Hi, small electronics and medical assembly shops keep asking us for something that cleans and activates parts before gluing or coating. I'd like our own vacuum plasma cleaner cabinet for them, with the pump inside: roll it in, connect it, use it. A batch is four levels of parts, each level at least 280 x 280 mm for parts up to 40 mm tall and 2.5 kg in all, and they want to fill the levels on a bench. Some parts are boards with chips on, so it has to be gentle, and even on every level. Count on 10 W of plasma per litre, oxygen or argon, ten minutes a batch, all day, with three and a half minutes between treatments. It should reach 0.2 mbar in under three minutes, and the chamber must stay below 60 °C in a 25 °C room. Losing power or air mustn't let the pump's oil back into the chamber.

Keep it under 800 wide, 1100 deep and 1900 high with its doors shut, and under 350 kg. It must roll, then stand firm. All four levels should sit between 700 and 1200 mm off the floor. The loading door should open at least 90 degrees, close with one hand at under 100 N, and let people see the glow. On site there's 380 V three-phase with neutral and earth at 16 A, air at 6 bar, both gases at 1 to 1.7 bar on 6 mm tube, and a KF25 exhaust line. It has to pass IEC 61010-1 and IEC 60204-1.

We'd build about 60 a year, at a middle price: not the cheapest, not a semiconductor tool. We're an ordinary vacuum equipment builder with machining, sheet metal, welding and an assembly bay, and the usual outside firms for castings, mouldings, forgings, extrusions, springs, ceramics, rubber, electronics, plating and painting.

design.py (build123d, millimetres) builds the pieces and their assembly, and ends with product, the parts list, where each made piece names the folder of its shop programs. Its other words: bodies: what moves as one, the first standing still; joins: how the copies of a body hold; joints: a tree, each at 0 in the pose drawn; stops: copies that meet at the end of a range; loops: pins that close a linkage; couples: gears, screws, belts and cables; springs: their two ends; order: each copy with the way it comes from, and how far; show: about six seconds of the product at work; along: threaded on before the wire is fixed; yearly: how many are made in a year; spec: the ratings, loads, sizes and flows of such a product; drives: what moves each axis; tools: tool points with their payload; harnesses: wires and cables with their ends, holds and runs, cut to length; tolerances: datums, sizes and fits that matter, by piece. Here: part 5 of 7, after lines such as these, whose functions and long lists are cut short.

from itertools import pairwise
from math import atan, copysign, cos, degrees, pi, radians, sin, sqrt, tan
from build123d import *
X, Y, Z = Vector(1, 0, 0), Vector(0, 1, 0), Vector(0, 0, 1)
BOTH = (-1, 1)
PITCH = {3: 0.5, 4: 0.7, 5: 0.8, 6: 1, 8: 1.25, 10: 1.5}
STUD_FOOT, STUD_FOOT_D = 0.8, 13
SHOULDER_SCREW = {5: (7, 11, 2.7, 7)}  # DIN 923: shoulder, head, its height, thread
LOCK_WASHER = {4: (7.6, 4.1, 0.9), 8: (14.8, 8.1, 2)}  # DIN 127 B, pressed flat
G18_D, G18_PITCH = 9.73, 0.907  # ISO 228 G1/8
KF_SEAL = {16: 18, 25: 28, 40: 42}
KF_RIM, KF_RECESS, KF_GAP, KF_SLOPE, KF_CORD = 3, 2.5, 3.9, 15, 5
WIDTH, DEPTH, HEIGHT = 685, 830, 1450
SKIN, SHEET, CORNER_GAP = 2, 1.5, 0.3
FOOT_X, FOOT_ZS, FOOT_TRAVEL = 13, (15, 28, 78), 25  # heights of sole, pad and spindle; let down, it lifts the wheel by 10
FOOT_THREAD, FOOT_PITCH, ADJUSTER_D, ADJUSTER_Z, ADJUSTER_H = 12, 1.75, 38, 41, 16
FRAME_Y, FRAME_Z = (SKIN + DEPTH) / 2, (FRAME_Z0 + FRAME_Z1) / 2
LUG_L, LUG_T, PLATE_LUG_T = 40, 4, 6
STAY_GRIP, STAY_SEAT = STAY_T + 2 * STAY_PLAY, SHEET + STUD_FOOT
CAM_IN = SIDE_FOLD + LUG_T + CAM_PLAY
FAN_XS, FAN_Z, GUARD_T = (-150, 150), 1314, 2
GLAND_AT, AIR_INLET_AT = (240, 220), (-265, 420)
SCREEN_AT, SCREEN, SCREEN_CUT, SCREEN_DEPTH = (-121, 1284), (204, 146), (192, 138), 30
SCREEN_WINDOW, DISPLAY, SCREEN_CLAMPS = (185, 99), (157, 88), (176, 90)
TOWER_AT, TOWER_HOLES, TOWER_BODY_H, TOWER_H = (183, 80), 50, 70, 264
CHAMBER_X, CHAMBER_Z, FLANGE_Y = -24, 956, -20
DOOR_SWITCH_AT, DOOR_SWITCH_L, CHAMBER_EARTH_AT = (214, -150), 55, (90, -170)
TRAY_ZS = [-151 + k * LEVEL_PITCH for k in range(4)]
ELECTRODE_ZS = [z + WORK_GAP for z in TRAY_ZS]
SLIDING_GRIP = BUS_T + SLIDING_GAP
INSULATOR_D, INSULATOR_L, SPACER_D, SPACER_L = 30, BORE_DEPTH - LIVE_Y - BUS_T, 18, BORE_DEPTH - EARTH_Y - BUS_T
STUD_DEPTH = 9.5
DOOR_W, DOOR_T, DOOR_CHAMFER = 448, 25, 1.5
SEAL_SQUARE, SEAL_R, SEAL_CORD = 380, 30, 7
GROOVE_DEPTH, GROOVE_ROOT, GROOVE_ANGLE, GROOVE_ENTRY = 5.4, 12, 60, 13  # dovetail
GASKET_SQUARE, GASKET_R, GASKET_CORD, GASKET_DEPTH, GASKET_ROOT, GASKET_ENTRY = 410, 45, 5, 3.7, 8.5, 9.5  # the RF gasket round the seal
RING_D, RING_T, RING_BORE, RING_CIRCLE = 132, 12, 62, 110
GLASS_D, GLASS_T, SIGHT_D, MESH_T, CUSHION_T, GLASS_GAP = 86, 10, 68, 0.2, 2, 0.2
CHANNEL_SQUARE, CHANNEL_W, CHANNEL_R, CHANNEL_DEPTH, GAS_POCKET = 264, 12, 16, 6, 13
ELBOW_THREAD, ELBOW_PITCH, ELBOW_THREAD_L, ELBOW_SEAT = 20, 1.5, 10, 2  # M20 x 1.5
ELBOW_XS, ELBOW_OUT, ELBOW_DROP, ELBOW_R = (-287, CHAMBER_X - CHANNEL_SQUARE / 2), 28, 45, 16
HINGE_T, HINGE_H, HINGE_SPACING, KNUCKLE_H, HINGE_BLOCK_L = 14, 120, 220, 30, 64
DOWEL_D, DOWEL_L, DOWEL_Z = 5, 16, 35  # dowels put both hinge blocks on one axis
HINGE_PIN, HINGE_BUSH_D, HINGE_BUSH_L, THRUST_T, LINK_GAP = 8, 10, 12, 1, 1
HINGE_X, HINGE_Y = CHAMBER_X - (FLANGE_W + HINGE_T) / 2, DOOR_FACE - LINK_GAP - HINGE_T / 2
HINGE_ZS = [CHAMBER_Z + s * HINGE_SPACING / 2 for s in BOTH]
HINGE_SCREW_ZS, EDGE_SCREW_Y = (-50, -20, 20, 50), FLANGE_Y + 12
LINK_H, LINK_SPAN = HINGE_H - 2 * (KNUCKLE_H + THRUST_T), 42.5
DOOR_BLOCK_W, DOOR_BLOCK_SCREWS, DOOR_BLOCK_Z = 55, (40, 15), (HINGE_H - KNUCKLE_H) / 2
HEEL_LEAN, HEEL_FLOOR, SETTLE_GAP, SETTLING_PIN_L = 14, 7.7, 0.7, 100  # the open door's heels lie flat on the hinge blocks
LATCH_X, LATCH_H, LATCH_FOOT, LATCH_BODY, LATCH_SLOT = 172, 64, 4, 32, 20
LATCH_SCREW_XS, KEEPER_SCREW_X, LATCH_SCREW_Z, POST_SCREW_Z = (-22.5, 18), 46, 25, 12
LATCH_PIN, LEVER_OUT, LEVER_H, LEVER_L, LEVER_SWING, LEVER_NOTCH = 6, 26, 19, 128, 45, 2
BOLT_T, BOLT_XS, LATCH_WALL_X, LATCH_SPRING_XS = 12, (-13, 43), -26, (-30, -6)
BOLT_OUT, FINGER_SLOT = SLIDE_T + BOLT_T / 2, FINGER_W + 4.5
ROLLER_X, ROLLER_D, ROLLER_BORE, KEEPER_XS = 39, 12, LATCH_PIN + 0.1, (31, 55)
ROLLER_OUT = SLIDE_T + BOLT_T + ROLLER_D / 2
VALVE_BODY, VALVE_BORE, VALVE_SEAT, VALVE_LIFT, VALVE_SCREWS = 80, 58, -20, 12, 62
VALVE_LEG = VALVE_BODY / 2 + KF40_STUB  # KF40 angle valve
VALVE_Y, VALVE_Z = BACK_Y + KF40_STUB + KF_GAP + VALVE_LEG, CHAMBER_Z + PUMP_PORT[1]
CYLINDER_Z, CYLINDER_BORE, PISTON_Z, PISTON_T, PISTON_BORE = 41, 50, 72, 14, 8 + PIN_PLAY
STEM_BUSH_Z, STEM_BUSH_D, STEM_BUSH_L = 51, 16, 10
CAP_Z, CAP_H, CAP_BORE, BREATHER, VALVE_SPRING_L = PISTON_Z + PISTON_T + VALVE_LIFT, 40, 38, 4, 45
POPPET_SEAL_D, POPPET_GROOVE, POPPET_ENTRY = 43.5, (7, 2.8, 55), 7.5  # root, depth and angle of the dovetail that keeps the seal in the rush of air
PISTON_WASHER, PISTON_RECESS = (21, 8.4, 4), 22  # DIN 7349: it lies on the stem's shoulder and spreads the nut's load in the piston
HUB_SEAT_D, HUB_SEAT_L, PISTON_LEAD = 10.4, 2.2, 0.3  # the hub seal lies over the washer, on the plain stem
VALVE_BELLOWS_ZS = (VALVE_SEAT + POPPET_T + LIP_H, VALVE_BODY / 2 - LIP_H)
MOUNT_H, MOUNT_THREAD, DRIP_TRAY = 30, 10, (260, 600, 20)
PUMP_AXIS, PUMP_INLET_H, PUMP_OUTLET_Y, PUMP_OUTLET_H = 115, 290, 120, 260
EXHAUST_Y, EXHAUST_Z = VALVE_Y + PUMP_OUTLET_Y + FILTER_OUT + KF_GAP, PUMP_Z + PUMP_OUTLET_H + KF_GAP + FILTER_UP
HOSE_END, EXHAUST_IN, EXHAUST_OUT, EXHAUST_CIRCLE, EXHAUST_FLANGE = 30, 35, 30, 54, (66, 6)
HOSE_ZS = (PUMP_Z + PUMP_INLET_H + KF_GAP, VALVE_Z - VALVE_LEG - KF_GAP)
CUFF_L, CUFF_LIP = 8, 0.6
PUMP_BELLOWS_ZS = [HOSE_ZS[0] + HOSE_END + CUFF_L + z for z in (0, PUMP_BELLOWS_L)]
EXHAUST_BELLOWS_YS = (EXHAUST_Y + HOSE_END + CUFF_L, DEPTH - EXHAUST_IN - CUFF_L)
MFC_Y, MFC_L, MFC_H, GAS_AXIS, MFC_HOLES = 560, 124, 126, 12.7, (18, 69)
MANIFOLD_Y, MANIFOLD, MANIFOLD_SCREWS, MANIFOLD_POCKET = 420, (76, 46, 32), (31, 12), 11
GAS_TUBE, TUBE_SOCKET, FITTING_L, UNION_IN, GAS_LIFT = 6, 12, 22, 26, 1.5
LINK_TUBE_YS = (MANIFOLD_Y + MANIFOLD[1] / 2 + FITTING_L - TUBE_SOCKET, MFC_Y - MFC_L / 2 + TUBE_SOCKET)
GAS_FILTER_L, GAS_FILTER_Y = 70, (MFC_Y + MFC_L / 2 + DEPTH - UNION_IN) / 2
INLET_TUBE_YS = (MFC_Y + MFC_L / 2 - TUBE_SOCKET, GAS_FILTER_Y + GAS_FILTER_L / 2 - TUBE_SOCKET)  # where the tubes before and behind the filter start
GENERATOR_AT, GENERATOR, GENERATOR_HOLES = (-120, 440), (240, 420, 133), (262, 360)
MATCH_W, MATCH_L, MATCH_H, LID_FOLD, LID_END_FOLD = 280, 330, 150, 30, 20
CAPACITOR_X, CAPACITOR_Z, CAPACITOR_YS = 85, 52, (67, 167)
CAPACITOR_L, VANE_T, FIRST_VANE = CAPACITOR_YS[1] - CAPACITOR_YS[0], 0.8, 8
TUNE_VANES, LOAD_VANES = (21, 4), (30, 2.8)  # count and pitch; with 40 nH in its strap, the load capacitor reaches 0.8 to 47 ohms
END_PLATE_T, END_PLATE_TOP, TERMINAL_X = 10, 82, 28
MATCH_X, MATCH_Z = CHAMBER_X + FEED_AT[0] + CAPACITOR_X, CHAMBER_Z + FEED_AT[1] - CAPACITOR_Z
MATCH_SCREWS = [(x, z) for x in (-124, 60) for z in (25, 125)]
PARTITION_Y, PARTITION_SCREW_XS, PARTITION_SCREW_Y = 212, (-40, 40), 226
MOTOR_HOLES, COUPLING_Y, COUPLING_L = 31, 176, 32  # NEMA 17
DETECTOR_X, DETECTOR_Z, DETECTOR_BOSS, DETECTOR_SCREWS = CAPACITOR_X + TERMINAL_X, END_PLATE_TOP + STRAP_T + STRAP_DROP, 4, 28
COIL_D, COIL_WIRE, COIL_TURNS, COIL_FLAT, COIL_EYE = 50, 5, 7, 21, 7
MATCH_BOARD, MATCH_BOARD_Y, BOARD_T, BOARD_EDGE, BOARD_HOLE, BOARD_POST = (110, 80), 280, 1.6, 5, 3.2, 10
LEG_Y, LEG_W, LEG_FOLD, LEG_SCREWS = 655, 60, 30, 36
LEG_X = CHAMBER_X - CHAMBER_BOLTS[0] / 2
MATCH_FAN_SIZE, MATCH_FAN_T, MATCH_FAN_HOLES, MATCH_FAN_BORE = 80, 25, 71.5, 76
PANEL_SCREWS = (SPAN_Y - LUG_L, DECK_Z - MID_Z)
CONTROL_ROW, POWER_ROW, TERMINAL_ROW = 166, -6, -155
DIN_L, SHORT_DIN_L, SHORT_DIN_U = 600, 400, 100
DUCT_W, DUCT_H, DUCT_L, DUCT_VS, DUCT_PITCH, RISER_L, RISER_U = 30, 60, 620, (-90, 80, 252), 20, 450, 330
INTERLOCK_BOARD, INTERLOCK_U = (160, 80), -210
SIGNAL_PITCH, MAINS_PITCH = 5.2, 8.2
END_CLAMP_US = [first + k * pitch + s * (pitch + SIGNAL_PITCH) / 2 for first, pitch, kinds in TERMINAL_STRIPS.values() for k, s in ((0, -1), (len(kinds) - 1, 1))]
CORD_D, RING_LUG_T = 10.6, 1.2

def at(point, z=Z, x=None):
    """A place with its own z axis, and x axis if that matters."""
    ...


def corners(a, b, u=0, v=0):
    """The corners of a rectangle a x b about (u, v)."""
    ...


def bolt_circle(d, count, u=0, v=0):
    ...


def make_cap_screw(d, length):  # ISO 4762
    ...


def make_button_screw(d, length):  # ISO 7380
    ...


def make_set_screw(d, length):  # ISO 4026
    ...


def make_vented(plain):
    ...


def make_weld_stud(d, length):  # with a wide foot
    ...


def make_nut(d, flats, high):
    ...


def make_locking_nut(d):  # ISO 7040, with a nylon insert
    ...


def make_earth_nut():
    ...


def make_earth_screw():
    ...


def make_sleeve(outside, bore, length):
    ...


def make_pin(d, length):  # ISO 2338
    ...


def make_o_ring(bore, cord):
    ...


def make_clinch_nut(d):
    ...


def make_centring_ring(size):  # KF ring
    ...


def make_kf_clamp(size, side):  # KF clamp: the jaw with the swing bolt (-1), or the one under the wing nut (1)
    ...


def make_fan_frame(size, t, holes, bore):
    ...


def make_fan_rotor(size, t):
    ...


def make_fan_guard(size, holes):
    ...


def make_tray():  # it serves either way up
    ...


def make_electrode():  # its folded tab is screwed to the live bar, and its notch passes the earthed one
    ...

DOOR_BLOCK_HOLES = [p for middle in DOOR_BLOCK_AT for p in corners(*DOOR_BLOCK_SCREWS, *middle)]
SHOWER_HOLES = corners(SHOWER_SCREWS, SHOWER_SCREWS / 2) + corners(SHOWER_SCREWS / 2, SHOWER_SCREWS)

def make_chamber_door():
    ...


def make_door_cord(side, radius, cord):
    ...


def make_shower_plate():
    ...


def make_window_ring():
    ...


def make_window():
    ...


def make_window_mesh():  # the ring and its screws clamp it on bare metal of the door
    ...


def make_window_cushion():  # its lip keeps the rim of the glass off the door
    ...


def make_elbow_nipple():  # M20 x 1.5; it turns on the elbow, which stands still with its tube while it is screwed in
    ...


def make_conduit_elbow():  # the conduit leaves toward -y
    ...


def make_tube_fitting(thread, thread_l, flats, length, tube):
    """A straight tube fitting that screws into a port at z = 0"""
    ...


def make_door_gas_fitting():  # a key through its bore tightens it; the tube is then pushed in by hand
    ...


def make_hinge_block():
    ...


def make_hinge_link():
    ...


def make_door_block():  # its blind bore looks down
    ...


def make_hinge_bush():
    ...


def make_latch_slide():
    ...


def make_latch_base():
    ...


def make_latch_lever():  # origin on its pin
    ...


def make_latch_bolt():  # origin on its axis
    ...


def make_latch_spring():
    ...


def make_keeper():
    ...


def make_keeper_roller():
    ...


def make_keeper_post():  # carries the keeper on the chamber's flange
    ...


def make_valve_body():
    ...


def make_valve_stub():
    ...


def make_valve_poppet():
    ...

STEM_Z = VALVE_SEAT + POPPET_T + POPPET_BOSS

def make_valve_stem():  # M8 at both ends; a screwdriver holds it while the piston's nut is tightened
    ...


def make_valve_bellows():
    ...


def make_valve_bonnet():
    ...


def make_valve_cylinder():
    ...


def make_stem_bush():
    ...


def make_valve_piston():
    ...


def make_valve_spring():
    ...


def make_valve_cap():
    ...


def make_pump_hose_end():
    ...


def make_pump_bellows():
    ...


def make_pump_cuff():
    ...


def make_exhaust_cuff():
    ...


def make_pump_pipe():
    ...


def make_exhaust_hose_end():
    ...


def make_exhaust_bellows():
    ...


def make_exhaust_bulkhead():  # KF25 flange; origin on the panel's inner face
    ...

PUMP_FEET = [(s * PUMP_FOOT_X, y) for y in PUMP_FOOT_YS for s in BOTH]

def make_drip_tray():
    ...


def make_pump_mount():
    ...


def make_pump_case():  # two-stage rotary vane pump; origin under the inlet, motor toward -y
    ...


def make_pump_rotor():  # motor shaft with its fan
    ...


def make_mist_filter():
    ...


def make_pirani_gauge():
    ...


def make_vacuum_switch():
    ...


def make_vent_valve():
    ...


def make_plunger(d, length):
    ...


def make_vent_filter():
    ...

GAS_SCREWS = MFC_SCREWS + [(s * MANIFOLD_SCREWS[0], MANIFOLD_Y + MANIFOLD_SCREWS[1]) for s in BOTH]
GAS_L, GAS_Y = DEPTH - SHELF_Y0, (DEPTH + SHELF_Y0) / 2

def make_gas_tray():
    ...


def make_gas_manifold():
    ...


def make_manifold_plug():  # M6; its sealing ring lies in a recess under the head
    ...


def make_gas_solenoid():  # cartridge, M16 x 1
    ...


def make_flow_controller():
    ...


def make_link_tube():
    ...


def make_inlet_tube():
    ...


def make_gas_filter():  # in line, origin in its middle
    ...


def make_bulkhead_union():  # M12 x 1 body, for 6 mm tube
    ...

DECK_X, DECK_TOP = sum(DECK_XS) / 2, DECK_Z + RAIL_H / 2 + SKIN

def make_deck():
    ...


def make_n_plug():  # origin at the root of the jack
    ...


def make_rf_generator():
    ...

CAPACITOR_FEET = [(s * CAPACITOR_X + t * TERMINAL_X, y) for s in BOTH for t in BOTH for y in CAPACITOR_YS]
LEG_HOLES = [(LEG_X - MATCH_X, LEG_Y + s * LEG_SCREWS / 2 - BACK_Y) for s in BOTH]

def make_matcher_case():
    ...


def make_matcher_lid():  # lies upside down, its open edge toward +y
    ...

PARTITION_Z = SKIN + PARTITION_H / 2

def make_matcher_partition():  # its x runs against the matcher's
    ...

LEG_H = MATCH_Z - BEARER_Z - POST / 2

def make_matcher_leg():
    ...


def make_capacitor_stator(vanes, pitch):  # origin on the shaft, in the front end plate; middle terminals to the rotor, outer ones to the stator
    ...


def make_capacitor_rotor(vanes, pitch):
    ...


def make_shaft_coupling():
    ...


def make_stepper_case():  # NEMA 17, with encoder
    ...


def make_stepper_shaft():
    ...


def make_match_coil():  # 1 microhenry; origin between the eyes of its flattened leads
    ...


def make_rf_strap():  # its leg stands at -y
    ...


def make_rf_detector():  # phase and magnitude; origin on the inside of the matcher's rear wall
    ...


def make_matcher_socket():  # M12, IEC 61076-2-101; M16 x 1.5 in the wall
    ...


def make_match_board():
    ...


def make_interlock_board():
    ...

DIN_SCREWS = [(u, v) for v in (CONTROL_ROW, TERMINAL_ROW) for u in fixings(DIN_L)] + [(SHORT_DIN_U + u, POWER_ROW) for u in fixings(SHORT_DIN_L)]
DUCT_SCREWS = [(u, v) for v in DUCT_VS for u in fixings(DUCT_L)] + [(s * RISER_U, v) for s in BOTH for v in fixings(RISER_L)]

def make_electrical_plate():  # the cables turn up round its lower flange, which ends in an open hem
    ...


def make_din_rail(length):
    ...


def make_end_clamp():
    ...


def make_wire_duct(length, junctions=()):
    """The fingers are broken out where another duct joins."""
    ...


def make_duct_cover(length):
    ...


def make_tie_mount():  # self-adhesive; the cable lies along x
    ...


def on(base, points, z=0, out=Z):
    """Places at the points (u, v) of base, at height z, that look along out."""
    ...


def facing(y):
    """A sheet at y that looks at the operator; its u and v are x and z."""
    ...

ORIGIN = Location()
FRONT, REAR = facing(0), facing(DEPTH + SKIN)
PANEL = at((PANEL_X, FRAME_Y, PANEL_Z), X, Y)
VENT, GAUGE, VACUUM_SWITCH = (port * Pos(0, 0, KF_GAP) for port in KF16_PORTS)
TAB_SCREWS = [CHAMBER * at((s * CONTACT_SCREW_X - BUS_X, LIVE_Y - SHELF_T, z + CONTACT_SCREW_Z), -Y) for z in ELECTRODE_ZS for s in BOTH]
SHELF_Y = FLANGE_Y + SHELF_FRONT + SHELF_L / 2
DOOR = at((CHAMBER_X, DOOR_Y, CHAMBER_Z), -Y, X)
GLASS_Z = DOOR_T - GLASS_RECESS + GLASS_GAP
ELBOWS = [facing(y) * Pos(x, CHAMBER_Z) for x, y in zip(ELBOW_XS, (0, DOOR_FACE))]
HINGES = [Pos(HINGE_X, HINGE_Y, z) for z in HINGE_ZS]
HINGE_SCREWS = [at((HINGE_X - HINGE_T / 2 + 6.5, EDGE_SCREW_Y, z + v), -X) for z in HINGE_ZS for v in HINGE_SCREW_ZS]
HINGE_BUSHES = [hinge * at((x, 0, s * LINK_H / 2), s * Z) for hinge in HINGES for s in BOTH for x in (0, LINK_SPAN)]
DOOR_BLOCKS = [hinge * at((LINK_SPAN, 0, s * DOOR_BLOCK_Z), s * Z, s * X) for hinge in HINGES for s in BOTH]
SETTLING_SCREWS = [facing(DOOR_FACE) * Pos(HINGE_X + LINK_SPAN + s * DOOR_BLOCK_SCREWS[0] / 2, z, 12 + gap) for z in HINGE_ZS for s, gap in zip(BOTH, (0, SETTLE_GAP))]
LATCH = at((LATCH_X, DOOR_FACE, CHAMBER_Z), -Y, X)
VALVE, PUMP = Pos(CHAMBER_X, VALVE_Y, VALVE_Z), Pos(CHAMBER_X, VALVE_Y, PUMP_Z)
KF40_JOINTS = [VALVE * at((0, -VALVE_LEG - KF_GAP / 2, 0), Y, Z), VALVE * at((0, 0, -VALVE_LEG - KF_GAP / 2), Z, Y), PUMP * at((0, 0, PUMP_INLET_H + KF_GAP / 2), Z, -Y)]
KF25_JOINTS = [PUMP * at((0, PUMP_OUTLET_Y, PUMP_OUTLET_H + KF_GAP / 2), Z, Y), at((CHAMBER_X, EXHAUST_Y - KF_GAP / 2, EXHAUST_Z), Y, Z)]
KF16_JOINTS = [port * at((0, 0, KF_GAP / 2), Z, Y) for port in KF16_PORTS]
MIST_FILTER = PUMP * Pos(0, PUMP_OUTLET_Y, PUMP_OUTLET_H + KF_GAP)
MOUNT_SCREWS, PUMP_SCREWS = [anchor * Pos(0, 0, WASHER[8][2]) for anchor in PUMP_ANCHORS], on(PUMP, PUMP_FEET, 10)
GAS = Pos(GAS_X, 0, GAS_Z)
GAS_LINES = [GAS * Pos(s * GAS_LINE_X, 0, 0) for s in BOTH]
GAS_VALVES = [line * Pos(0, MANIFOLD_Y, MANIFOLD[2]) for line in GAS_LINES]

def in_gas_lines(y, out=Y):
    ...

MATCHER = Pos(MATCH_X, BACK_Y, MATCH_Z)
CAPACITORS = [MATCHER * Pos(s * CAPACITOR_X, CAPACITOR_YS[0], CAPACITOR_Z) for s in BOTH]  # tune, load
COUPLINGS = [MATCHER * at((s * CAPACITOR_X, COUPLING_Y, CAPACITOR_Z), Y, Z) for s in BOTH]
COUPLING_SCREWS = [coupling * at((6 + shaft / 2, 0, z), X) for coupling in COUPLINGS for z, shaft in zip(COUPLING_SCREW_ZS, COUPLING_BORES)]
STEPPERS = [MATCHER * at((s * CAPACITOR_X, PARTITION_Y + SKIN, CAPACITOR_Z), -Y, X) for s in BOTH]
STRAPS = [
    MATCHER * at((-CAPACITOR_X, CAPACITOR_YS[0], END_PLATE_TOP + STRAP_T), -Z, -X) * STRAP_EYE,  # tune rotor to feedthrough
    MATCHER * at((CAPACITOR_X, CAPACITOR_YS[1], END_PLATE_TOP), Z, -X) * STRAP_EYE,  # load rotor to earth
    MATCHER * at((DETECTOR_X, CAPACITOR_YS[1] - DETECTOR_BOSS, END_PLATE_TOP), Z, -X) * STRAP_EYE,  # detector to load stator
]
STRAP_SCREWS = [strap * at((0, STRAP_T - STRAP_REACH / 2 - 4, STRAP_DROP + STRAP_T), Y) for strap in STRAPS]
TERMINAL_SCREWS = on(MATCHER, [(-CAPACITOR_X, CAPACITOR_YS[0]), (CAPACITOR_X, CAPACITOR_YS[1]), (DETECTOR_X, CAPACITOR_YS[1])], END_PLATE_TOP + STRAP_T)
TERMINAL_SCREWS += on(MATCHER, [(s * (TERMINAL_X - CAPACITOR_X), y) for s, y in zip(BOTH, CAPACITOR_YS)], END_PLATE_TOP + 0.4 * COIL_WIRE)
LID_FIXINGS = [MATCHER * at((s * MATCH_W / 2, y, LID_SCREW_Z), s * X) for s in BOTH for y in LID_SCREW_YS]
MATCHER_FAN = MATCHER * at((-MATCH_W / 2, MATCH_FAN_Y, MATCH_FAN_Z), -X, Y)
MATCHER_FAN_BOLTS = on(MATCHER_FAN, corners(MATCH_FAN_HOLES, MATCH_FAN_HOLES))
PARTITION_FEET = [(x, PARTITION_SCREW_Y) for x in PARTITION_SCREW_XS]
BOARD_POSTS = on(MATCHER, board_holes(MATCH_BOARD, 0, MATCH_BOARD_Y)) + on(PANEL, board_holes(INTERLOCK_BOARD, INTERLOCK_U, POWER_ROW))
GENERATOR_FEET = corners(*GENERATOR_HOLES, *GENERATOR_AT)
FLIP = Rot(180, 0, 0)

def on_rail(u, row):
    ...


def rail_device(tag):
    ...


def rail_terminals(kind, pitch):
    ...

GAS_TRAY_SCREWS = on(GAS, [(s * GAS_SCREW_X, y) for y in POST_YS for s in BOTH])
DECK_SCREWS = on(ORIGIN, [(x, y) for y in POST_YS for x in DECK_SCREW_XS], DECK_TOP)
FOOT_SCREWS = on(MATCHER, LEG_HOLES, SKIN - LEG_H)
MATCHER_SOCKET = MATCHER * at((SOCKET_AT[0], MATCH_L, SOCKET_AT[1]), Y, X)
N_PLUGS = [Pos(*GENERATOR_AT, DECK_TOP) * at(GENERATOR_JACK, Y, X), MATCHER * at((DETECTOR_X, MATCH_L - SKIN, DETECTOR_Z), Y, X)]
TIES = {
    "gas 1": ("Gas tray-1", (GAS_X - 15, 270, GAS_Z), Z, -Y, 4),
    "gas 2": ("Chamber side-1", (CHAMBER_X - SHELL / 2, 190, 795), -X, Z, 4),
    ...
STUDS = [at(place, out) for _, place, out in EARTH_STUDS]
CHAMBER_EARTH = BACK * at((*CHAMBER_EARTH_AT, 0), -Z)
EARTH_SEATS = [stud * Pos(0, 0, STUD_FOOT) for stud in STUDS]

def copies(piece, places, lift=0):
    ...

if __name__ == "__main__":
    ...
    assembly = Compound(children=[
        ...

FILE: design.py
        *copies(make_tray(), [Pos(CHAMBER_X, SHELF_Y, CHAMBER_Z + z) for z in TRAY_ZS]),  # Tray
        *copies(make_electrode(), [Pos(CHAMBER_X, SHELF_Y, CHAMBER_Z + z) for z in ELECTRODE_ZS]),  # Electrode
        *copies(make_sleeve(*LOCK_WASHER[4]), TAB_SCREWS),  # Electrode lock washer
        *copies(make_button_screw(4, 10), TAB_SCREWS, LOCK_WASHER[4][2]),  # Electrode screw

        DOOR * make_chamber_door(),  # Chamber door-1
        DOOR * Pos(0, 0, GROOVE_DEPTH - SEAL_CORD / 2) * make_door_cord(SEAL_SQUARE, SEAL_R, SEAL_CORD),  # Door seal-1
        DOOR * Pos(0, 0, GASKET_DEPTH - GASKET_CORD / 2) * make_door_cord(GASKET_SQUARE, GASKET_R, GASKET_CORD),  # RF gasket-1
        DOOR * Pos(0, 0, -SKIN) * make_shower_plate(),  # Shower plate-1
        *copies(make_sleeve(*LOCK_WASHER[4]), on(DOOR, SHOWER_HOLES, -SKIN, -Z)),  # Spring lock washer
        *copies(make_vented(make_button_screw(4, 10)), on(DOOR, SHOWER_HOLES, -SKIN, -Z), LOCK_WASHER[4][2]),  # Shower screw
        DOOR * Pos(0, 0, GLASS_Z - 1.15) * make_o_ring(74, 3),  # Window seal-1
        DOOR * Pos(0, 0, GLASS_Z) * make_window(),  # Window-1
        DOOR * Pos(0, 0, GLASS_Z + GLASS_T) * make_window_cushion(),  # Window cushion-1
        DOOR * Pos(0, 0, DOOR_T) * make_window_mesh(),  # Window mesh-1
        DOOR * Pos(0, 0, DOOR_T + MESH_T) * make_window_ring(),  # Window ring-1
        *copies(make_cap_screw(5, 16), on(DOOR, bolt_circle(RING_CIRCLE, 6), DOOR_T + MESH_T + RING_T - 5.5)),  # Window screw
        DOOR * Pos(-CHANNEL_SQUARE / 2, 0, DOOR_T - GAS_POCKET) * make_door_gas_fitting(),  # Door gas fitting-1
        *copies(make_conduit_elbow(), ELBOWS),  # Conduit elbow
        *copies(make_elbow_nipple(), ELBOWS),  # Elbow nipple
        at((ELBOW_XS[0], SKIN, CHAMBER_Z), Y, Z) * make_nut(20, 26, 6),  # Elbow nut-1

        *copies(make_hinge_block(), HINGES),  # Hinge block
        *copies(make_cap_screw(6, 20), HINGE_SCREWS),  # Hinge screw
        *copies(make_pin(DOWEL_D, DOWEL_L), [at((HINGE_X + HINGE_T / 2, EDGE_SCREW_Y, z + s * DOWEL_Z), X) for z in HINGE_ZS for s in BOTH], -DOWEL_L / 2),  # Hinge dowel
        *copies(make_hinge_link(), HINGES),  # Hinge link
        *copies(make_hinge_bush(), HINGE_BUSHES),  # Hinge bush
        *copies(make_pin(HINGE_PIN, HINGE_H), HINGES, -HINGE_H / 2),  # Hinge pin
        *copies(make_set_screw(3, 3), [hinge * at((HINGE_T / 2, 0, s * DOOR_BLOCK_Z), X) for hinge in HINGES for s in BOTH]),  # Hinge pin screw
        *copies(make_pin(HINGE_PIN, SETTLING_PIN_L), [hinge * Pos(LINK_SPAN, 0) for hinge in HINGES], -SETTLING_PIN_L / 2),  # Settling pin
        *copies(make_set_screw(8, 12), SETTLING_SCREWS),  # Settling screw
        *copies(make_door_block(), DOOR_BLOCKS),  # Door block
        *copies(make_cap_screw(5, 20), on(DOOR, DOOR_BLOCK_HOLES, DOOR_T + LINK_GAP + HINGE_T - 5.5)),  # Door block screw

        LATCH * make_latch_base(),  # Latch base-1
        LATCH * make_latch_slide(),  # Latch slide-1
        LATCH * Pos(0, 0, LEVER_OUT) * make_latch_lever(),  # Latch lever-1
        LATCH * Pos(0, 0, BOLT_OUT) * make_latch_bolt(),  # Latch bolt-1
        LATCH * at((LATCH_SPRING_XS[0], 0, BOLT_OUT), X) * make_latch_spring(),  # Latch spring-1
        *copies(make_pin(LATCH_PIN, LATCH_BODY), [LATCH * at((x, -LATCH_BODY / 2, out), Y) for x, out in ((0, LEVER_OUT), (ROLLER_X, ROLLER_OUT))]),  # Latch pin
        *copies(make_button_screw(6, 14), on(LATCH, [(x, s * LATCH_SCREW_Z) for x in (*LATCH_SCREW_XS, KEEPER_SCREW_X) for s in BOTH], LATCH_FOOT)),  # Latch screw
        LATCH * make_keeper(),  # Keeper-1
        LATCH * at((ROLLER_X, -LATCH_SLOT / 2 - 0.3, ROLLER_OUT), Y) * make_keeper_roller(),  # Keeper roller-1
        LATCH * make_keeper_post(),  # Keeper post-1
        *copies(make_cap_screw(6, 30), [at((LATCH_X + KEEPER_XS[1] - 7, EDGE_SCREW_Y, CHAMBER_Z + s * POST_SCREW_Z), X) for s in BOTH]),  # Keeper post screw

        VALVE * make_valve_body(),  # Valve body-1
        *copies(make_valve_stub(), [VALVE * at(VALVE_LEG * way, way) for way in (-Y, -Z)]),  # Valve stub
        VALVE * Pos(0, 0, VALVE_SEAT) * make_valve_poppet(),  # Valve poppet-1
        VALVE * Pos(0, 0, VALVE_SEAT + POPPET_GROOVE[1] / 2) * make_o_ring(40, 3.5),  # Poppet seal-1
        VALVE * Pos(0, 0, STEM_Z) * make_valve_stem(),  # Valve stem-1
        VALVE * Pos(0, 0, VALVE_BELLOWS_ZS[0]) * make_valve_bellows(),  # Valve bellows-1
        VALVE * Pos(0, 0, VALVE_BODY / 2) * make_valve_bonnet(),  # Valve bonnet-1
        VALVE * Pos(0, 0, VALVE_BODY / 2 - 1.15) * make_o_ring(63, 3),  # Bonnet seal-1
        VALVE * make_valve_cylinder(),  # Valve cylinder-1
        VALVE * Pos(0, 0, STEM_BUSH_Z) * make_stem_bush(),  # Stem bush-1
        VALVE * Pos(0, 0, STEM_BUSH_Z + STEM_BUSH_L + 1.6) * make_o_ring(11.6, 2.4),  # Stem seal-1
        VALVE * Pos(0, 0, PISTON_Z) * make_sleeve(*PISTON_WASHER),  # Piston washer-1
        VALVE * Pos(0, 0, PISTON_Z + PISTON_WASHER[2] + HUB_SEAT_L / 2) * make_o_ring(8, 1.5),  # Piston hub seal-1
        VALVE * Pos(0, 0, PISTON_Z) * make_valve_piston(),  # Valve piston-1
        VALVE * Pos(0, 0, PISTON_Z + PISTON_T / 2) * make_o_ring(44.5, 3),  # Piston seal-1
        VALVE * Pos(0, 0, PISTON_Z + PISTON_T + 3) * make_locking_nut(8),  # Piston nut-1
        VALVE * Pos(0, 0, PISTON_Z + PISTON_T) * make_valve_spring(),  # Valve spring-1
        VALVE * Pos(0, 0, CAP_Z) * make_valve_cap(),  # Valve cap-1
        *copies(make_cap_screw(6, 110), on(VALVE, corners(VALVE_SCREWS, VALVE_SCREWS), CAP_Z + CAP_H)),  # Valve screw
        VALVE * at((0, VALVE_BODY / 2, PISTON_Z - 10), Y) * make_tube_fitting(5, 5, 10, 18, 6),  # Valve air fitting-1

        *copies(make_centring_ring(40), KF40_JOINTS),  # KF40 ring
        *copies(make_o_ring(KF_SEAL[40], KF_CORD), KF40_JOINTS),  # KF40 seal
        *copies(make_kf_clamp(40, -1), KF40_JOINTS),  # KF40 clamp
        *copies(make_kf_clamp(40, 1), KF40_JOINTS),  # KF40 clamp jaw
        *copies(make_centring_ring(25), KF25_JOINTS),  # KF25 ring
        *copies(make_o_ring(KF_SEAL[25], KF_CORD), KF25_JOINTS),  # KF25 seal
        *copies(make_kf_clamp(25, -1), KF25_JOINTS),  # KF25 clamp
        *copies(make_kf_clamp(25, 1), KF25_JOINTS),  # KF25 clamp jaw
        *copies(make_centring_ring(16), KF16_JOINTS),  # KF16 ring
        *copies(make_o_ring(KF_SEAL[16], KF_CORD), KF16_JOINTS),  # KF16 seal
        *copies(make_kf_clamp(16, -1), KF16_JOINTS),  # KF16 clamp
        *copies(make_kf_clamp(16, 1), KF16_JOINTS),  # KF16 clamp jaw
        VENT * make_vent_valve(),  # Vent valve-1
        VENT * Pos(0, 0, 32) * make_plunger(12, 40),  # Vent plunger-1
        VENT * at((0, 18, 39), Y) * make_vent_filter(),  # Vent filter-1
        GAUGE * make_pirani_gauge(),  # Pirani gauge-1
        VACUUM_SWITCH * make_vacuum_switch(),  # Vacuum switch-1

        PUMP * Pos(0, 0, -MOUNT_H - SHEET) * make_drip_tray(),  # Drip tray-1
        *copies(make_pump_mount(), on(PUMP, PUMP_FEET, -MOUNT_H)),  # Pump mount
        *copies(make_sleeve(*LOCK_WASHER[8]), MOUNT_SCREWS + PUMP_SCREWS),  # Pump lock washer
        *copies(make_cap_screw(8, 45), MOUNT_SCREWS, LOCK_WASHER[8][2]),  # Mount screw
        PUMP * make_pump_case(),  # Pump case-1
        PUMP * at((0, -55, PUMP_AXIS), -Y) * make_pump_rotor(),  # Pump rotor-1
        *copies(make_cap_screw(8, 20), PUMP_SCREWS, LOCK_WASHER[8][2]),  # Pump screw
        MIST_FILTER * make_mist_filter(),  # Mist filter-1
        *copies(make_pump_hose_end(), [at((CHAMBER_X, VALVE_Y, z), s * Z) for s, z in zip(BOTH, HOSE_ZS)]),  # Pump hose end
        Pos(CHAMBER_X, VALVE_Y, PUMP_BELLOWS_ZS[0]) * make_pump_bellows(),  # Pump bellows-1
        *copies(make_pump_cuff(), [at((CHAMBER_X, VALVE_Y, z), s * Z) for s, z in zip(BOTH, PUMP_BELLOWS_ZS)]),  # Pump cuff
        Pos(CHAMBER_X, VALVE_Y, PUMP_BELLOWS_ZS[1] + CUFF_L) * make_pump_pipe(),  # Pump pipe-1
        at((CHAMBER_X, EXHAUST_Y, EXHAUST_Z), -Y) * make_exhaust_hose_end(),  # Exhaust hose end-1
        at((CHAMBER_X, EXHAUST_BELLOWS_YS[0], EXHAUST_Z), Y) * make_exhaust_bellows(),  # Exhaust bellows-1
        *copies(make_exhaust_cuff(), [at((CHAMBER_X, y, EXHAUST_Z), s * Y) for s, y in zip(BOTH, EXHAUST_BELLOWS_YS)]),  # Exhaust cuff
        at((CHAMBER_X, DEPTH, EXHAUST_Z), Y, X) * make_exhaust_bulkhead(),  # Exhaust bulkhead-1
        *copies(make_button_screw(4, 8), on(REAR, bolt_circle(EXHAUST_CIRCLE, 4, CHAMBER_X, EXHAUST_Z), 0, -Z)),  # Exhaust screw

        GAS * Pos(0, GAS_Y, -SKIN) * make_gas_tray(),  # Gas tray-1
        *copies(make_button_screw(5, 12), GAS_TRAY_SCREWS),  # Gas tray screw
        GAS * Pos(0, MANIFOLD_Y) * make_gas_manifold(),  # Gas manifold-1
        GAS * at((-MANIFOLD[0] / 2, MANIFOLD_Y, GAS_AXIS), -X) * make_manifold_plug(),  # Manifold plug-1
        *copies(make_gas_solenoid(), GAS_VALVES),  # Gas solenoid
        *copies(make_plunger(9, 32), GAS_VALVES, -MANIFOLD_POCKET),  # Gas plunger
        GAS * at((0, MANIFOLD_Y - MANIFOLD[1] / 2, GAS_AXIS), -Y, X) * make_tube_fitting(G18_D, 7, 14, FITTING_L, 4),  # Outlet fitting-1
        *copies(make_tube_fitting(G18_D, 7, 14, FITTING_L, GAS_TUBE), in_gas_lines(MANIFOLD_Y + MANIFOLD[1] / 2)),  # Inlet fitting
        *copies(make_link_tube(), in_gas_lines(LINK_TUBE_YS[0])),  # Link tube
        *copies(make_flow_controller(), [line * Pos(0, MFC_Y) for line in GAS_LINES]),  # Flow controller
        *copies(make_inlet_tube(), [place for y in INLET_TUBE_YS for place in in_gas_lines(y)]),  # Inlet tube
        *copies(make_gas_filter(), in_gas_lines(GAS_FILTER_Y)),  # Gas filter
        *copies(make_button_screw(4, 8), on(GAS, GAS_SCREWS, -SKIN, -Z)),  # Gas unit screw
        *copies(make_bulkhead_union(), in_gas_lines(DEPTH) + on(REAR, [AIR_INLET_AT], 0, -Z)),  # Bulkhead union
        *copies(make_nut(12, 15, 4), in_gas_lines(DEPTH - SKIN, -Y) + on(REAR, [AIR_INLET_AT], SKIN)),  # Union nut

        MATCHER * Pos(0, MATCH_L / 2) * make_matcher_case(),  # Matcher case-1
        *copies(make_cap_screw(6, 12), on(MATCHER * facing(SKIN), MATCH_SCREWS, 0, -Z)),  # Matcher screw
        MATCHER * at((0, (MATCH_L + SKIN) / 2, MATCH_H + SKIN), -Z, X) * make_matcher_lid(),  # Matcher lid-1
        *copies(make_clinch_nut(3), [fixing * FLIP for fixing in LID_FIXINGS], SKIN),  # Lid nut
        *copies(make_button_screw(3, 6), LID_FIXINGS, SKIN),  # Lid screw
        MATCHER_FAN * make_fan_frame(MATCH_FAN_SIZE, MATCH_FAN_T, MATCH_FAN_HOLES, MATCH_FAN_BORE),  # Matcher fan frame-1
        MATCHER_FAN * make_fan_rotor(MATCH_FAN_SIZE, MATCH_FAN_T),  # Matcher fan rotor-1
        MATCHER_FAN * Pos(0, 0, MATCH_FAN_T) * make_fan_guard(MATCH_FAN_SIZE, MATCH_FAN_HOLES),  # Matcher fan guard-1
        *copies(make_clinch_nut(4), [bolt * FLIP for bolt in MATCHER_FAN_BOLTS], SKIN),  # Matcher fan nut
        *copies(make_cap_screw(4, 35), MATCHER_FAN_BOLTS, MATCH_FAN_T + GUARD_T),  # Matcher fan screw
        MATCHER * at((0, PARTITION_Y, PARTITION_Z), Y, -X) * make_matcher_partition(),  # Matcher partition-1
        *copies(make_clinch_nut(4), on(MATCHER, PARTITION_FEET, 2 * SKIN)),  # Partition nut
        MATCHER * at((CAPACITOR_X, PARTITION_Y + SKIN, DETECTOR_Z), Y) * make_clinch_nut(5),  # Strap nut-1
        *copies(make_button_screw(4, 8), on(MATCHER, PARTITION_FEET + CAPACITOR_FEET, 0, -Z)),  # Matcher floor screw
        at((LEG_X + LEG_FOLD / 2, LEG_Y, MATCH_Z - LEG_H / 2), -X, -Y) * make_matcher_leg(),  # Matcher leg-1
        *copies(make_clinch_nut(5), on(MATCHER, LEG_HOLES, -SKIN, -Z)),  # Leg nut
        *copies(make_button_screw(5, 12), FOOT_SCREWS + on(MATCHER, LEG_HOLES, SKIN)),  # Leg screw
        CAPACITORS[0] * make_capacitor_stator(*TUNE_VANES),  # Tune capacitor stator-1
        CAPACITORS[0] * make_capacitor_rotor(*TUNE_VANES),  # Tune capacitor rotor-1
        CAPACITORS[1] * make_capacitor_stator(*LOAD_VANES),  # Load capacitor stator-1
        CAPACITORS[1] * make_capacitor_rotor(*LOAD_VANES),  # Load capacitor rotor-1
        *copies(make_shaft_coupling(), COUPLINGS),  # Shaft coupling
        *copies(make_set_screw(3, 6), COUPLING_SCREWS),  # Coupling screw
        *copies(make_stepper_case(), STEPPERS),  # Stepper case
        *copies(make_stepper_shaft(), STEPPERS),  # Stepper shaft
        *copies(make_button_screw(3, 6), [place for motor in STEPPERS for place in on(motor, corners(MOTOR_HOLES, MOTOR_HOLES), SKIN)]),  # Stepper screw
        MATCHER * Pos(0, sum(CAPACITOR_YS) / 2, END_PLATE_TOP + 0.2 * COIL_WIRE) * make_match_coil(),  # Match coil-1
        *copies(make_rf_strap(), STRAPS),  # RF strap
        *copies(make_button_screw(5, 8), STRAP_SCREWS),  # Strap screw
        *copies(make_button_screw(4, 8), TERMINAL_SCREWS),  # Terminal screw
        N_PLUGS[1] * make_rf_detector(),  # RF detector-1
        *copies(make_button_screw(3, 6), [MATCHER * at((DETECTOR_X, MATCH_L, DETECTOR_Z + s * DETECTOR_SCREWS / 2), Y) for s in BOTH]),  # Detector screw
        MATCHER_SOCKET * make_matcher_socket(),  # Matcher socket-1
        MATCHER_SOCKET * at(-SKIN * Z, -Z, X) * make_nut(16, 19, 3),  # Socket nut-1
        MATCHER * Pos(0, MATCH_BOARD_Y, BOARD_POST) * make_match_board(),  # Match board-1
        *copies(make_sleeve(4.2, 3, BOARD_POST), BOARD_POSTS),  # Board standoff
        *copies(make_button_screw(3, 6), BOARD_POSTS, BOARD_POST + BOARD_T),  # Board screw

        Pos(DECK_X, FRAME_Y, DECK_TOP - SKIN) * make_deck(),  # Deck-1
        *copies(make_button_screw(5, 12), DECK_SCREWS),  # Deck screw
        *copies(make_clinch_nut(5), on(ORIGIN, GENERATOR_FEET, DECK_TOP - SKIN, -Z)),  # Deck nut
        Pos(*GENERATOR_AT, DECK_TOP) * make_rf_generator(),  # RF generator-1
        *copies(make_button_screw(5, 10), on(ORIGIN, GENERATOR_FEET, DECK_TOP + 2)),  # Generator screw

        PANEL * make_electrical_plate(),  # Electrical plate-1
        *copies(make_button_screw(6, 10), on(PANEL, corners(*PANEL_SCREWS), SKIN)),  # Plate screw
        *copies(make_din_rail(DIN_L), on(PANEL, [(0, CONTROL_ROW), (0, TERMINAL_ROW)], SKIN)),  # DIN rail
        PANEL * Pos(SHORT_DIN_U, POWER_ROW, SKIN) * make_din_rail(SHORT_DIN_L),  # Short DIN rail-1
        *copies(make_clinch_nut(4), on(PANEL, DIN_SCREWS + DUCT_SCREWS, 0, -Z)),  # Rail nut
        *copies(make_button_screw(4, 6), on(PANEL, DIN_SCREWS, SKIN + 1) + on(PANEL, DUCT_SCREWS, SKIN + 2)),  # Rail screw
        *copies(make_wire_duct(DUCT_L), on(PANEL, [(0, v) for v in DUCT_VS], SKIN)),  # Wire duct
        *copies(make_duct_cover(DUCT_L), on(PANEL, [(0, v) for v in DUCT_VS], SKIN + DUCT_H)),  # Duct cover
        *copies(make_wire_duct(RISER_L, DUCT_VS[:2]), [PANEL * at((s * RISER_U, 0, SKIN), Z, Y) for s in BOTH]),  # Riser duct
        *copies(make_duct_cover(RISER_L), [PANEL * at((s * RISER_U, 0, SKIN + DUCT_H), Z, Y) for s in BOTH]),  # Riser cover
        rail_device("A1"),  # PLC-1
        rail_device("A2"),  # Analogue module-1
        rail_device("K3"),  # Safety relay-1
        rail_device("K4"),  # Phase monitor-1
        rail_device("Q4"),  # Control breaker-1
        rail_device("Q3"),  # Generator breaker-1
        rail_device("Q2"),  # Pump breaker-1
        rail_device("Q1"),  # Main breaker-1
        rail_device("G1"),  # Power supply-1
        rail_device("XP"),  # Plus block-1
        rail_device("XM"),  # Minus block-1
        rail_device("K2"),  # Generator contactor-1
        rail_device("K1"),  # Pump contactor-1
        rail_device("Z1"),  # Mains filter-1
        *rail_terminals("Signal", SIGNAL_PITCH),  # Signal terminal
        *rail_terminals("Fuse", SIGNAL_PITCH),  # Fuse terminal
        *rail_terminals("Shield", SIGNAL_PITCH),  # Shield terminal
        *rail_terminals("Mains", MAINS_PITCH),  # Mains terminal
        *rail_terminals("Earth", MAINS_PITCH),  # Earth terminal

        *copies(make_end_clamp(), [on_rail(u, TERMINAL_ROW) for u in END_CLAMP_US]),  # End clamp
        PANEL * Pos(INTERLOCK_U, POWER_ROW, BOARD_POST) * make_interlock_board(),  # Interlock board-1
        *copies(make_weld_stud(6, 16), STUDS),  # Earth stud
        *copies(make_earth_nut(), EARTH_SEATS, RING_LUG_T),  # Earth nut
        CHAMBER_EARTH * Pos(0, 0, RING_LUG_T) * make_earth_screw(),  # Earth screw-1
        *copies(make_n_plug(), N_PLUGS),  # N plug
        *copies(make_tie_mount(), [at(place, out, along) for _, place, out, along, _ in TIES.values()]),  # Tie mount
    ])


# ================================================================ product
TUBE, PLATE, STEEL_SHEET, GALVANISED = "mild steel S235", "mild steel S235", "steel DC01", "galvanised steel DX51D"
ALUMINIUM, AL_SHEET, STAINLESS, GAS_STEEL = "aluminium 6061-T6", "aluminium 5052-H32", "stainless steel 304", "stainless steel 316L"
PAINT, BRIGHT, ZINC, BLACK, GREY = "#dddee4 paint", "stainless steel", "zinc steel", "black plastic", "#b9bcc0 plastic"
HARD_COAT, SPRING_STAINLESS = "#77776f anodised aluminium", "stainless spring steel 301"


def made(material, finish, *pieces, **more):
    return {name: {"folder": name.lower().replace(" ", "_"), "material": material, "finish": finish, **more} for name in pieces}


def standard(size, *pieces, **more):
    return {name: {"bought": size, **more} for name in pieces}


def stainless(size, *pieces):
    return standard(size, *pieces, material=STAINLESS, finish=BRIGHT)


def o_ring(size, *pieces):
    return standard(f"ORING {size}", *pieces, material="rubber FKM")


def bought(what, finish, grams, *threads, **more):
    return {"bought": what, "finish": finish, "grams": grams, **({"threads": list(threads)} if threads else {}), **more}


def thread(male, d, z0, z1, pitch=None):
    return {"male": male, "d": d, "pitch": pitch or PITCH[d], "from": [0, 0, z0], "to": [0, 0, z1]}


def tapped(d, depth, mouths, along=Z, pitch=None):
    return [{"male": False, "d": d, "pitch": pitch or PITCH[d], "from": list(Vector(p)), "to": list(Vector(p) + along * depth)} for p in mouths]


def sealing(*faces, **band):
    return {"general": "ISO 2768-mK", "features": [{"at": point, "ra": 0.8, **(band or {"place": 0.05})} for point in faces]}


def groove_floor(sizes, face):
    bore, width, depth = sizes
    return [(bore + width) / 2, 0, face - depth]


def each(name, *numbers):
    """Copies of a piece: the first n, or those from one number to another."""
    first, last = numbers if len(numbers) == 2 else (1, *numbers)
    return [f"{name}-{k}" for k in range(first, last + 1)]


def some(name, *numbers):
    return [f"{name}-{k}" for k in numbers]


def pair_of(k, *names):
    """The first or second two copies of these pieces."""
    return [copy for name in names for copy in each(name, 2 * k - 1, 2 * k)]


def put(pieces, *moves):
    """A step of assembly; the moves lead from the piece's place outward."""
    step = {"put": [pieces] if isinstance(pieces, str) else pieces}
    if len(moves) == 1:
        step |= {"from": list(moves[0].normalized()), "travel": moves[0].length}
    elif moves:
        step["path"] = [list(move) for move in moves]
    return step


def group(name, *steps):
    return {"group": name, "steps": list(steps)}


def joint(name, kind, parent, place, axis, span=None, **more):
    point = place.position if isinstance(place, Location) else place
    return {"name": name, "type": kind, "on": parent, "moves": name, "at": list(point), "axis": list(axis), **({"range": list(span)} if span else {}), **more}


def stop(name, value, a, b):
    return {"joint": name, "at": value, "between": [a, b]}


def joined(how, firsts, seconds):
    return [[a, b, how] for a, b in zip(firsts, [seconds] * len(firsts) if isinstance(seconds, str) else seconds)]


CASTER = "levelling caster 54 mm wheel, 250 kg, plate 73 x 73"
LOCK = "flush quarter-turn cabinet lock with key, snap-in"
HMI = "touch screen 7 inch 24 V 6 W"
ELBOW = "conduit elbow with swivel nipple M20 x 1.5, for 21 mm corrugated conduit"
ISOLATOR = "isolator operator 72 x 72, red on yellow, padlockable"
TOWER_LIGHT = "signal tower, three colours and buzzer, LED 24 V 5 W"
FAN = "axial fan 120 x 38 with brushless motor, 24 V 6 W"
SMALL_FAN = "axial fan 80 x 25 with brushless motor, 24 V 2 W"
VACUUM_PUMP = "two-stage rotary vane pump 30 m3/h, motor 380 V 1.1 kW 1440 rpm, oxygen-safe oil"
VENT_VALVE = "solenoid vent valve KF16, normally shut, 24 V 6 W"
GAS_VALVE = "solenoid valve cartridge M16 x 1, normally shut, FKM seat and sealing ring, 24 V 4 W"
TUNE_CAPACITOR = "air variable capacitor 25 to 470 pF 2 kV 20 A, ceramic end plates"
LOAD_CAPACITOR = "air variable capacitor 50 to 1300 pF 1 kV 20 A, ceramic end plates"  # it sees the 225 V peak of the 50 ohm line
STEPPER = "stepper motor NEMA 17 with absolute encoder, 0.45 N m, 1.2 A"
BARREL, COLLAR, N_THREAD = thread(True, 22, 0, -16, 1), thread(False, 22, 0, -15, 1), thread(True, 15.88, 6, 18, 1.058)
CAPACITOR_TAPS = tapped(4, 9, [(s * TERMINAL_X, y, END_PLATE_TOP - CAPACITOR_Z) for s in (-1, 0, 1) for y in (0, CAPACITOR_L)], -Z)
CAPACITOR_TAPS += tapped(4, 9, [(s * TERMINAL_X, y, SKIN - CAPACITOR_Z) for s in BOTH for y in (0, CAPACITOR_L)])

PIECES = {
    # cabinet
    **made(TUBE, PAINT, "Front post", "Rear post", "Side rail", "Cross rail", "Shelf rail", "Pump bearer", "Chamber bearer"),
    **made(PLATE, PAINT, "Caster pad", "Plate lug", "Lock strike", "Switch lug", "Pump sleeve", "Chamber sleeve", "Stay boss"),
    **made(STEEL_SHEET, PAINT, "Floor", "Roof", "Front skin", "Isolator pocket", "Left door", "Right door", "Door stiffener", "Door brace", "Filter holder", "Utility panel", "Oil hatch", "Rear cover", "Fan panel", "Drip tray"),
    **made(GALVANISED, ZINC, "Deck", "Gas tray", "Electrical plate", "Matcher leg"),
    **made(PLATE, ZINC, "Lock cam"),
    **made(STEEL_SHEET, ZINC, "Door stay"),
    **made("free-cutting steel 11SMnPb30", ZINC, "Door pivot"),  # set with thread lock
    **made("acetal (POM)", BLACK, "Pivot bush"),
    "Caster plate": bought(CASTER, "blackened steel", 250),
    "Caster body": bought(CASTER, "#e2dcd4 paint", 380),
    "Caster wheel": bought(CASTER, BLACK, 80, material="PA6"),
    "Caster adjuster": bought(CASTER, "#8e1a1f plastic", 25, thread(False, FOOT_THREAD, 0, ADJUSTER_H, FOOT_PITCH)),
    "Caster foot": bought(CASTER, "blackened steel", 110, thread(True, FOOT_THREAD, *FOOT_ZS[1:], FOOT_PITCH)),
    "Lock housing": bought(LOCK, "#4a4a4e paint", 110),
    "Lock handle": bought(LOCK, "aluminium", 70, thread(False, 5, 0.2 - CAM_IN - LUG_T, 10 - CAM_IN - LUG_T)),
    **standard("polyester filter mat G3, 166 x 370 x 10", "Filter mat", finish="white felt", material="felt"),  # a polyester fleece
    "Cover switch": bought("coded magnetic safety switch 88 x 25, two reed contacts 24 V 0.4 A", "#c0281e plastic", 45),
    "Cover magnet": bought("coded magnet 88 x 25", "#c0281e plastic", 40),
    "Door stud": bought("weld stud M4 x 10 with a wide foot", "copper", 2, thread(True, 4, STUD_FOOT, 10), material=PLATE),
    "Stay stud": bought("weld stud M6 x 12 with a wide foot", "copper", 4, thread(True, 6, STUD_FOOT, 12), material=PLATE),
    "Stay screw": bought("shoulder screw DIN 923, M5 with a shoulder 7 x 2.5", BRIGHT, 4, thread(True, 5, -STAY_GRIP, -STAY_GRIP - SHOULDER_SCREW[5][3]), material=STAINLESS),  # set with thread lock
    "Fan frame": bought(FAN, BLACK, 200),
    "Fan rotor": bought(FAN, BLACK, 90),
    "Fan guard": bought("wire fan guard 120", "chrome", 40),
    "Mains gland": bought("cable gland M25 x 1.5", BLACK, 20, thread(True, 25, 0, -10, 1.5)),
    "Gland nut": bought("lock nut M25 x 1.5", BLACK, 4, thread(False, 25, 0, 6, 1.5)),
    # controls
    "Screen housing": bought(HMI, "#d2d2d6 plastic", 480, *tapped(4, 10, [(x, y, -SCREEN_DEPTH) for x, y in corners(*SCREEN_CLAMPS)])),
    "Screen frame": bought(HMI, "#a5a3ad plastic", 20),
    "Screen display": bought(HMI, "#a9afc4 plastic", 100),
    "Screen clamp": bought("panel clamp for touch screen", ZINC, 15),
    "Isolator plate": bought(ISOLATOR, "#f5a54a plastic", 45, BARREL),
    "Isolator knob": bought(ISOLATOR, "#cf1f30 plastic", 35),
    "Isolator switch": bought("load-break switch 4 poles 400 V 25 A", BLACK, 160, COLLAR),
    "Start bezel": bought("push button 22 mm, green", "chrome", 30, BARREL),
    "Start button": bought("push button 22 mm, green", "#4f9a98 plastic", 4),
    "Stop bezel": bought("push button 22 mm, red", "chrome", 30, BARREL),
    "Stop button": bought("push button 22 mm, red", "#c81e3c plastic", 4),
    "Emergency stop guard": bought("emergency stop 22 mm, twist to release, with guard", "#f5a54a plastic", 35, BARREL),
    "Emergency stop button": bought("emergency stop 22 mm, twist to release, with guard", "#c23a44 plastic", 15),
    "Make contact block": bought("contact block with fixing collar, two make contacts (2 NO), 24 V 3 A", BLACK, 35, COLLAR),  # start and reset
    "Break contact block": bought("contact block with fixing collar, two break contacts (2 NC) with positive opening to IEC 60947-5-1, 24 V 3 A", BLACK, 35, COLLAR),  # stop, emergency stop
    "Tower foot": bought(TOWER_LIGHT, "white plastic", 40, *tapped(4, 4, corners(TOWER_HOLES, TOWER_HOLES))),
    "Tower gasket": bought(TOWER_LIGHT, BLACK, 20),
    "Tower body": bought(TOWER_LIGHT, "white plastic", 110),
    "Tower lens": bought(TOWER_LIGHT, "clear", 110, material="PC"),
    "Tower lamp": bought(TOWER_LIGHT, "white plastic", 60),
    "Hot sign": bought("hot-surface sign ISO 7010 W017, side 50, self-adhesive", "yellow plastic", 0.5, material="PVC"),
    # chamber and electrodes
    **made(ALUMINIUM, "aluminium", "Chamber flange", "Chamber plate", "Chamber side", "Chamber back", "KF40 stub", "KF16 stub", "Live bus bar", "Earth bus bar", "Bus spacer"),
    **made("aluminium 6063-T6", "aluminium", "Heat sink"),
    **made(ALUMINIUM, HARD_COAT, "Tray guide"),  # hard anodised, so that the trays glide without galling; bare toward the wall
    **made(AL_SHEET, HARD_COAT, "Tray", "Electrode"),  # hard anodised, so that they radiate their heat and do not gall; bare at their contacts
    **made(AL_SHEET, "aluminium", "Port strainer", "Shower plate"),
    **made("ceramic Al2O3", "white plastic", "Electrode guide", "Feedthrough inner insulator"),
    **made("PTFE", "white plastic", "Feedthrough insulator", "Window cushion"),  # both lie out of the plasma
    "Bus insulator": bought("alumina stand-off insulator 30 x 25, M5 both ends", "white plastic", 65, thread(False, 5, 0, STUD_DEPTH), thread(False, 5, INSULATOR_L, INSULATOR_L - STUD_DEPTH)),  # leads the electrodes' heat to the wall
    **made("copper", "nickel", "Feedthrough rod"),
    **made("phosphor bronze", "nickel", "Contact leaf", flexible=True),
    "Shoulder screw": bought("vented shoulder screw DIN 923, M5 with a shoulder 7 x 5.5", BRIGHT, 4, thread(True, 5, -SLIDING_GRIP, -SLIDING_GRIP - SHOULDER_SCREW[5][3]), material=STAINLESS),
    "Door switch": bought("inductive switch M8 x 1, 24 V, flush, factor 1: 3 mm range on aluminium", BRIGHT, 20, thread(True, 8, 0, 5 - DOOR_SWITCH_L, 1)),
    "Chamber thermostat": bought("bimetal thermostat M4, opens at 60 C and closes at 50 C, 24 V 3 A", "brass", 12, thread(True, 4, 0, -6)),  # the PLC keeps the fault until the stop button clears it
    "Sensor nut": bought("lock nut M8 x 1", BRIGHT, 2, thread(False, 8, 0, 4, 1)),
    # door, hinges and latch
    **made(ALUMINIUM, "#ececee anodised aluminium", "Chamber door", "Window ring", "Keeper post"),
    **made("borosilicate glass 3.3", "clear", "Window"),
    **made(STAINLESS, BRIGHT, "Hinge block", "Hinge link", "Door block", "Latch base", "Latch lever", "Keeper"),
    **made("stainless steel 420", BRIGHT, "Latch bolt", "Keeper roller"),  # hardened, so that they do not gall
    **made("phosphor bronze", "bronze", "Hinge bush", "Stem bush", "Latch slide"),
    **made("spring steel", "steel", "Latch spring", "Valve spring"),
    "Door seal": bought("O-ring 460 x 7, FKM 60 Shore A", "black rubber", 105, material="rubber FKM"),
    "RF gasket": bought("RF gasket, knitted Monel mesh on a 5 mm silicone sponge cord", "nickel", 25, material="foam"),
    "Window mesh": bought("woven stainless RF screening mesh, 88% open", "clear", 1),
    "Conduit elbow": bought(ELBOW, BLACK, 20, material="PA6"),
    "Elbow nipple": bought(ELBOW, BLACK, 5, thread(True, ELBOW_THREAD, 0, -9, ELBOW_PITCH), material="PA6"),
    "Elbow nut": bought("lock nut M20 x 1.5", BLACK, 3, thread(False, 20, 0, 6, 1.5)),
    "Door gas fitting": bought("push-in fitting M5 with hexagon socket and FKM seals, for 4 mm tube, rated for vacuum", BRIGHT, 5, thread(True, 5, 0, -5), material=GAS_STEEL),
    # vacuum line
    **made(ALUMINIUM, "aluminium", "Valve body", "Valve stub", "Valve cylinder", "Valve piston", "Valve cap"),
    **made(STAINLESS, BRIGHT, "Valve bellows", "Valve bonnet", "Pump hose end", "Pump bellows", "Pump cuff", "Pump pipe", "Exhaust hose end", "Exhaust bellows", "Exhaust cuff", "Exhaust bulkhead"),
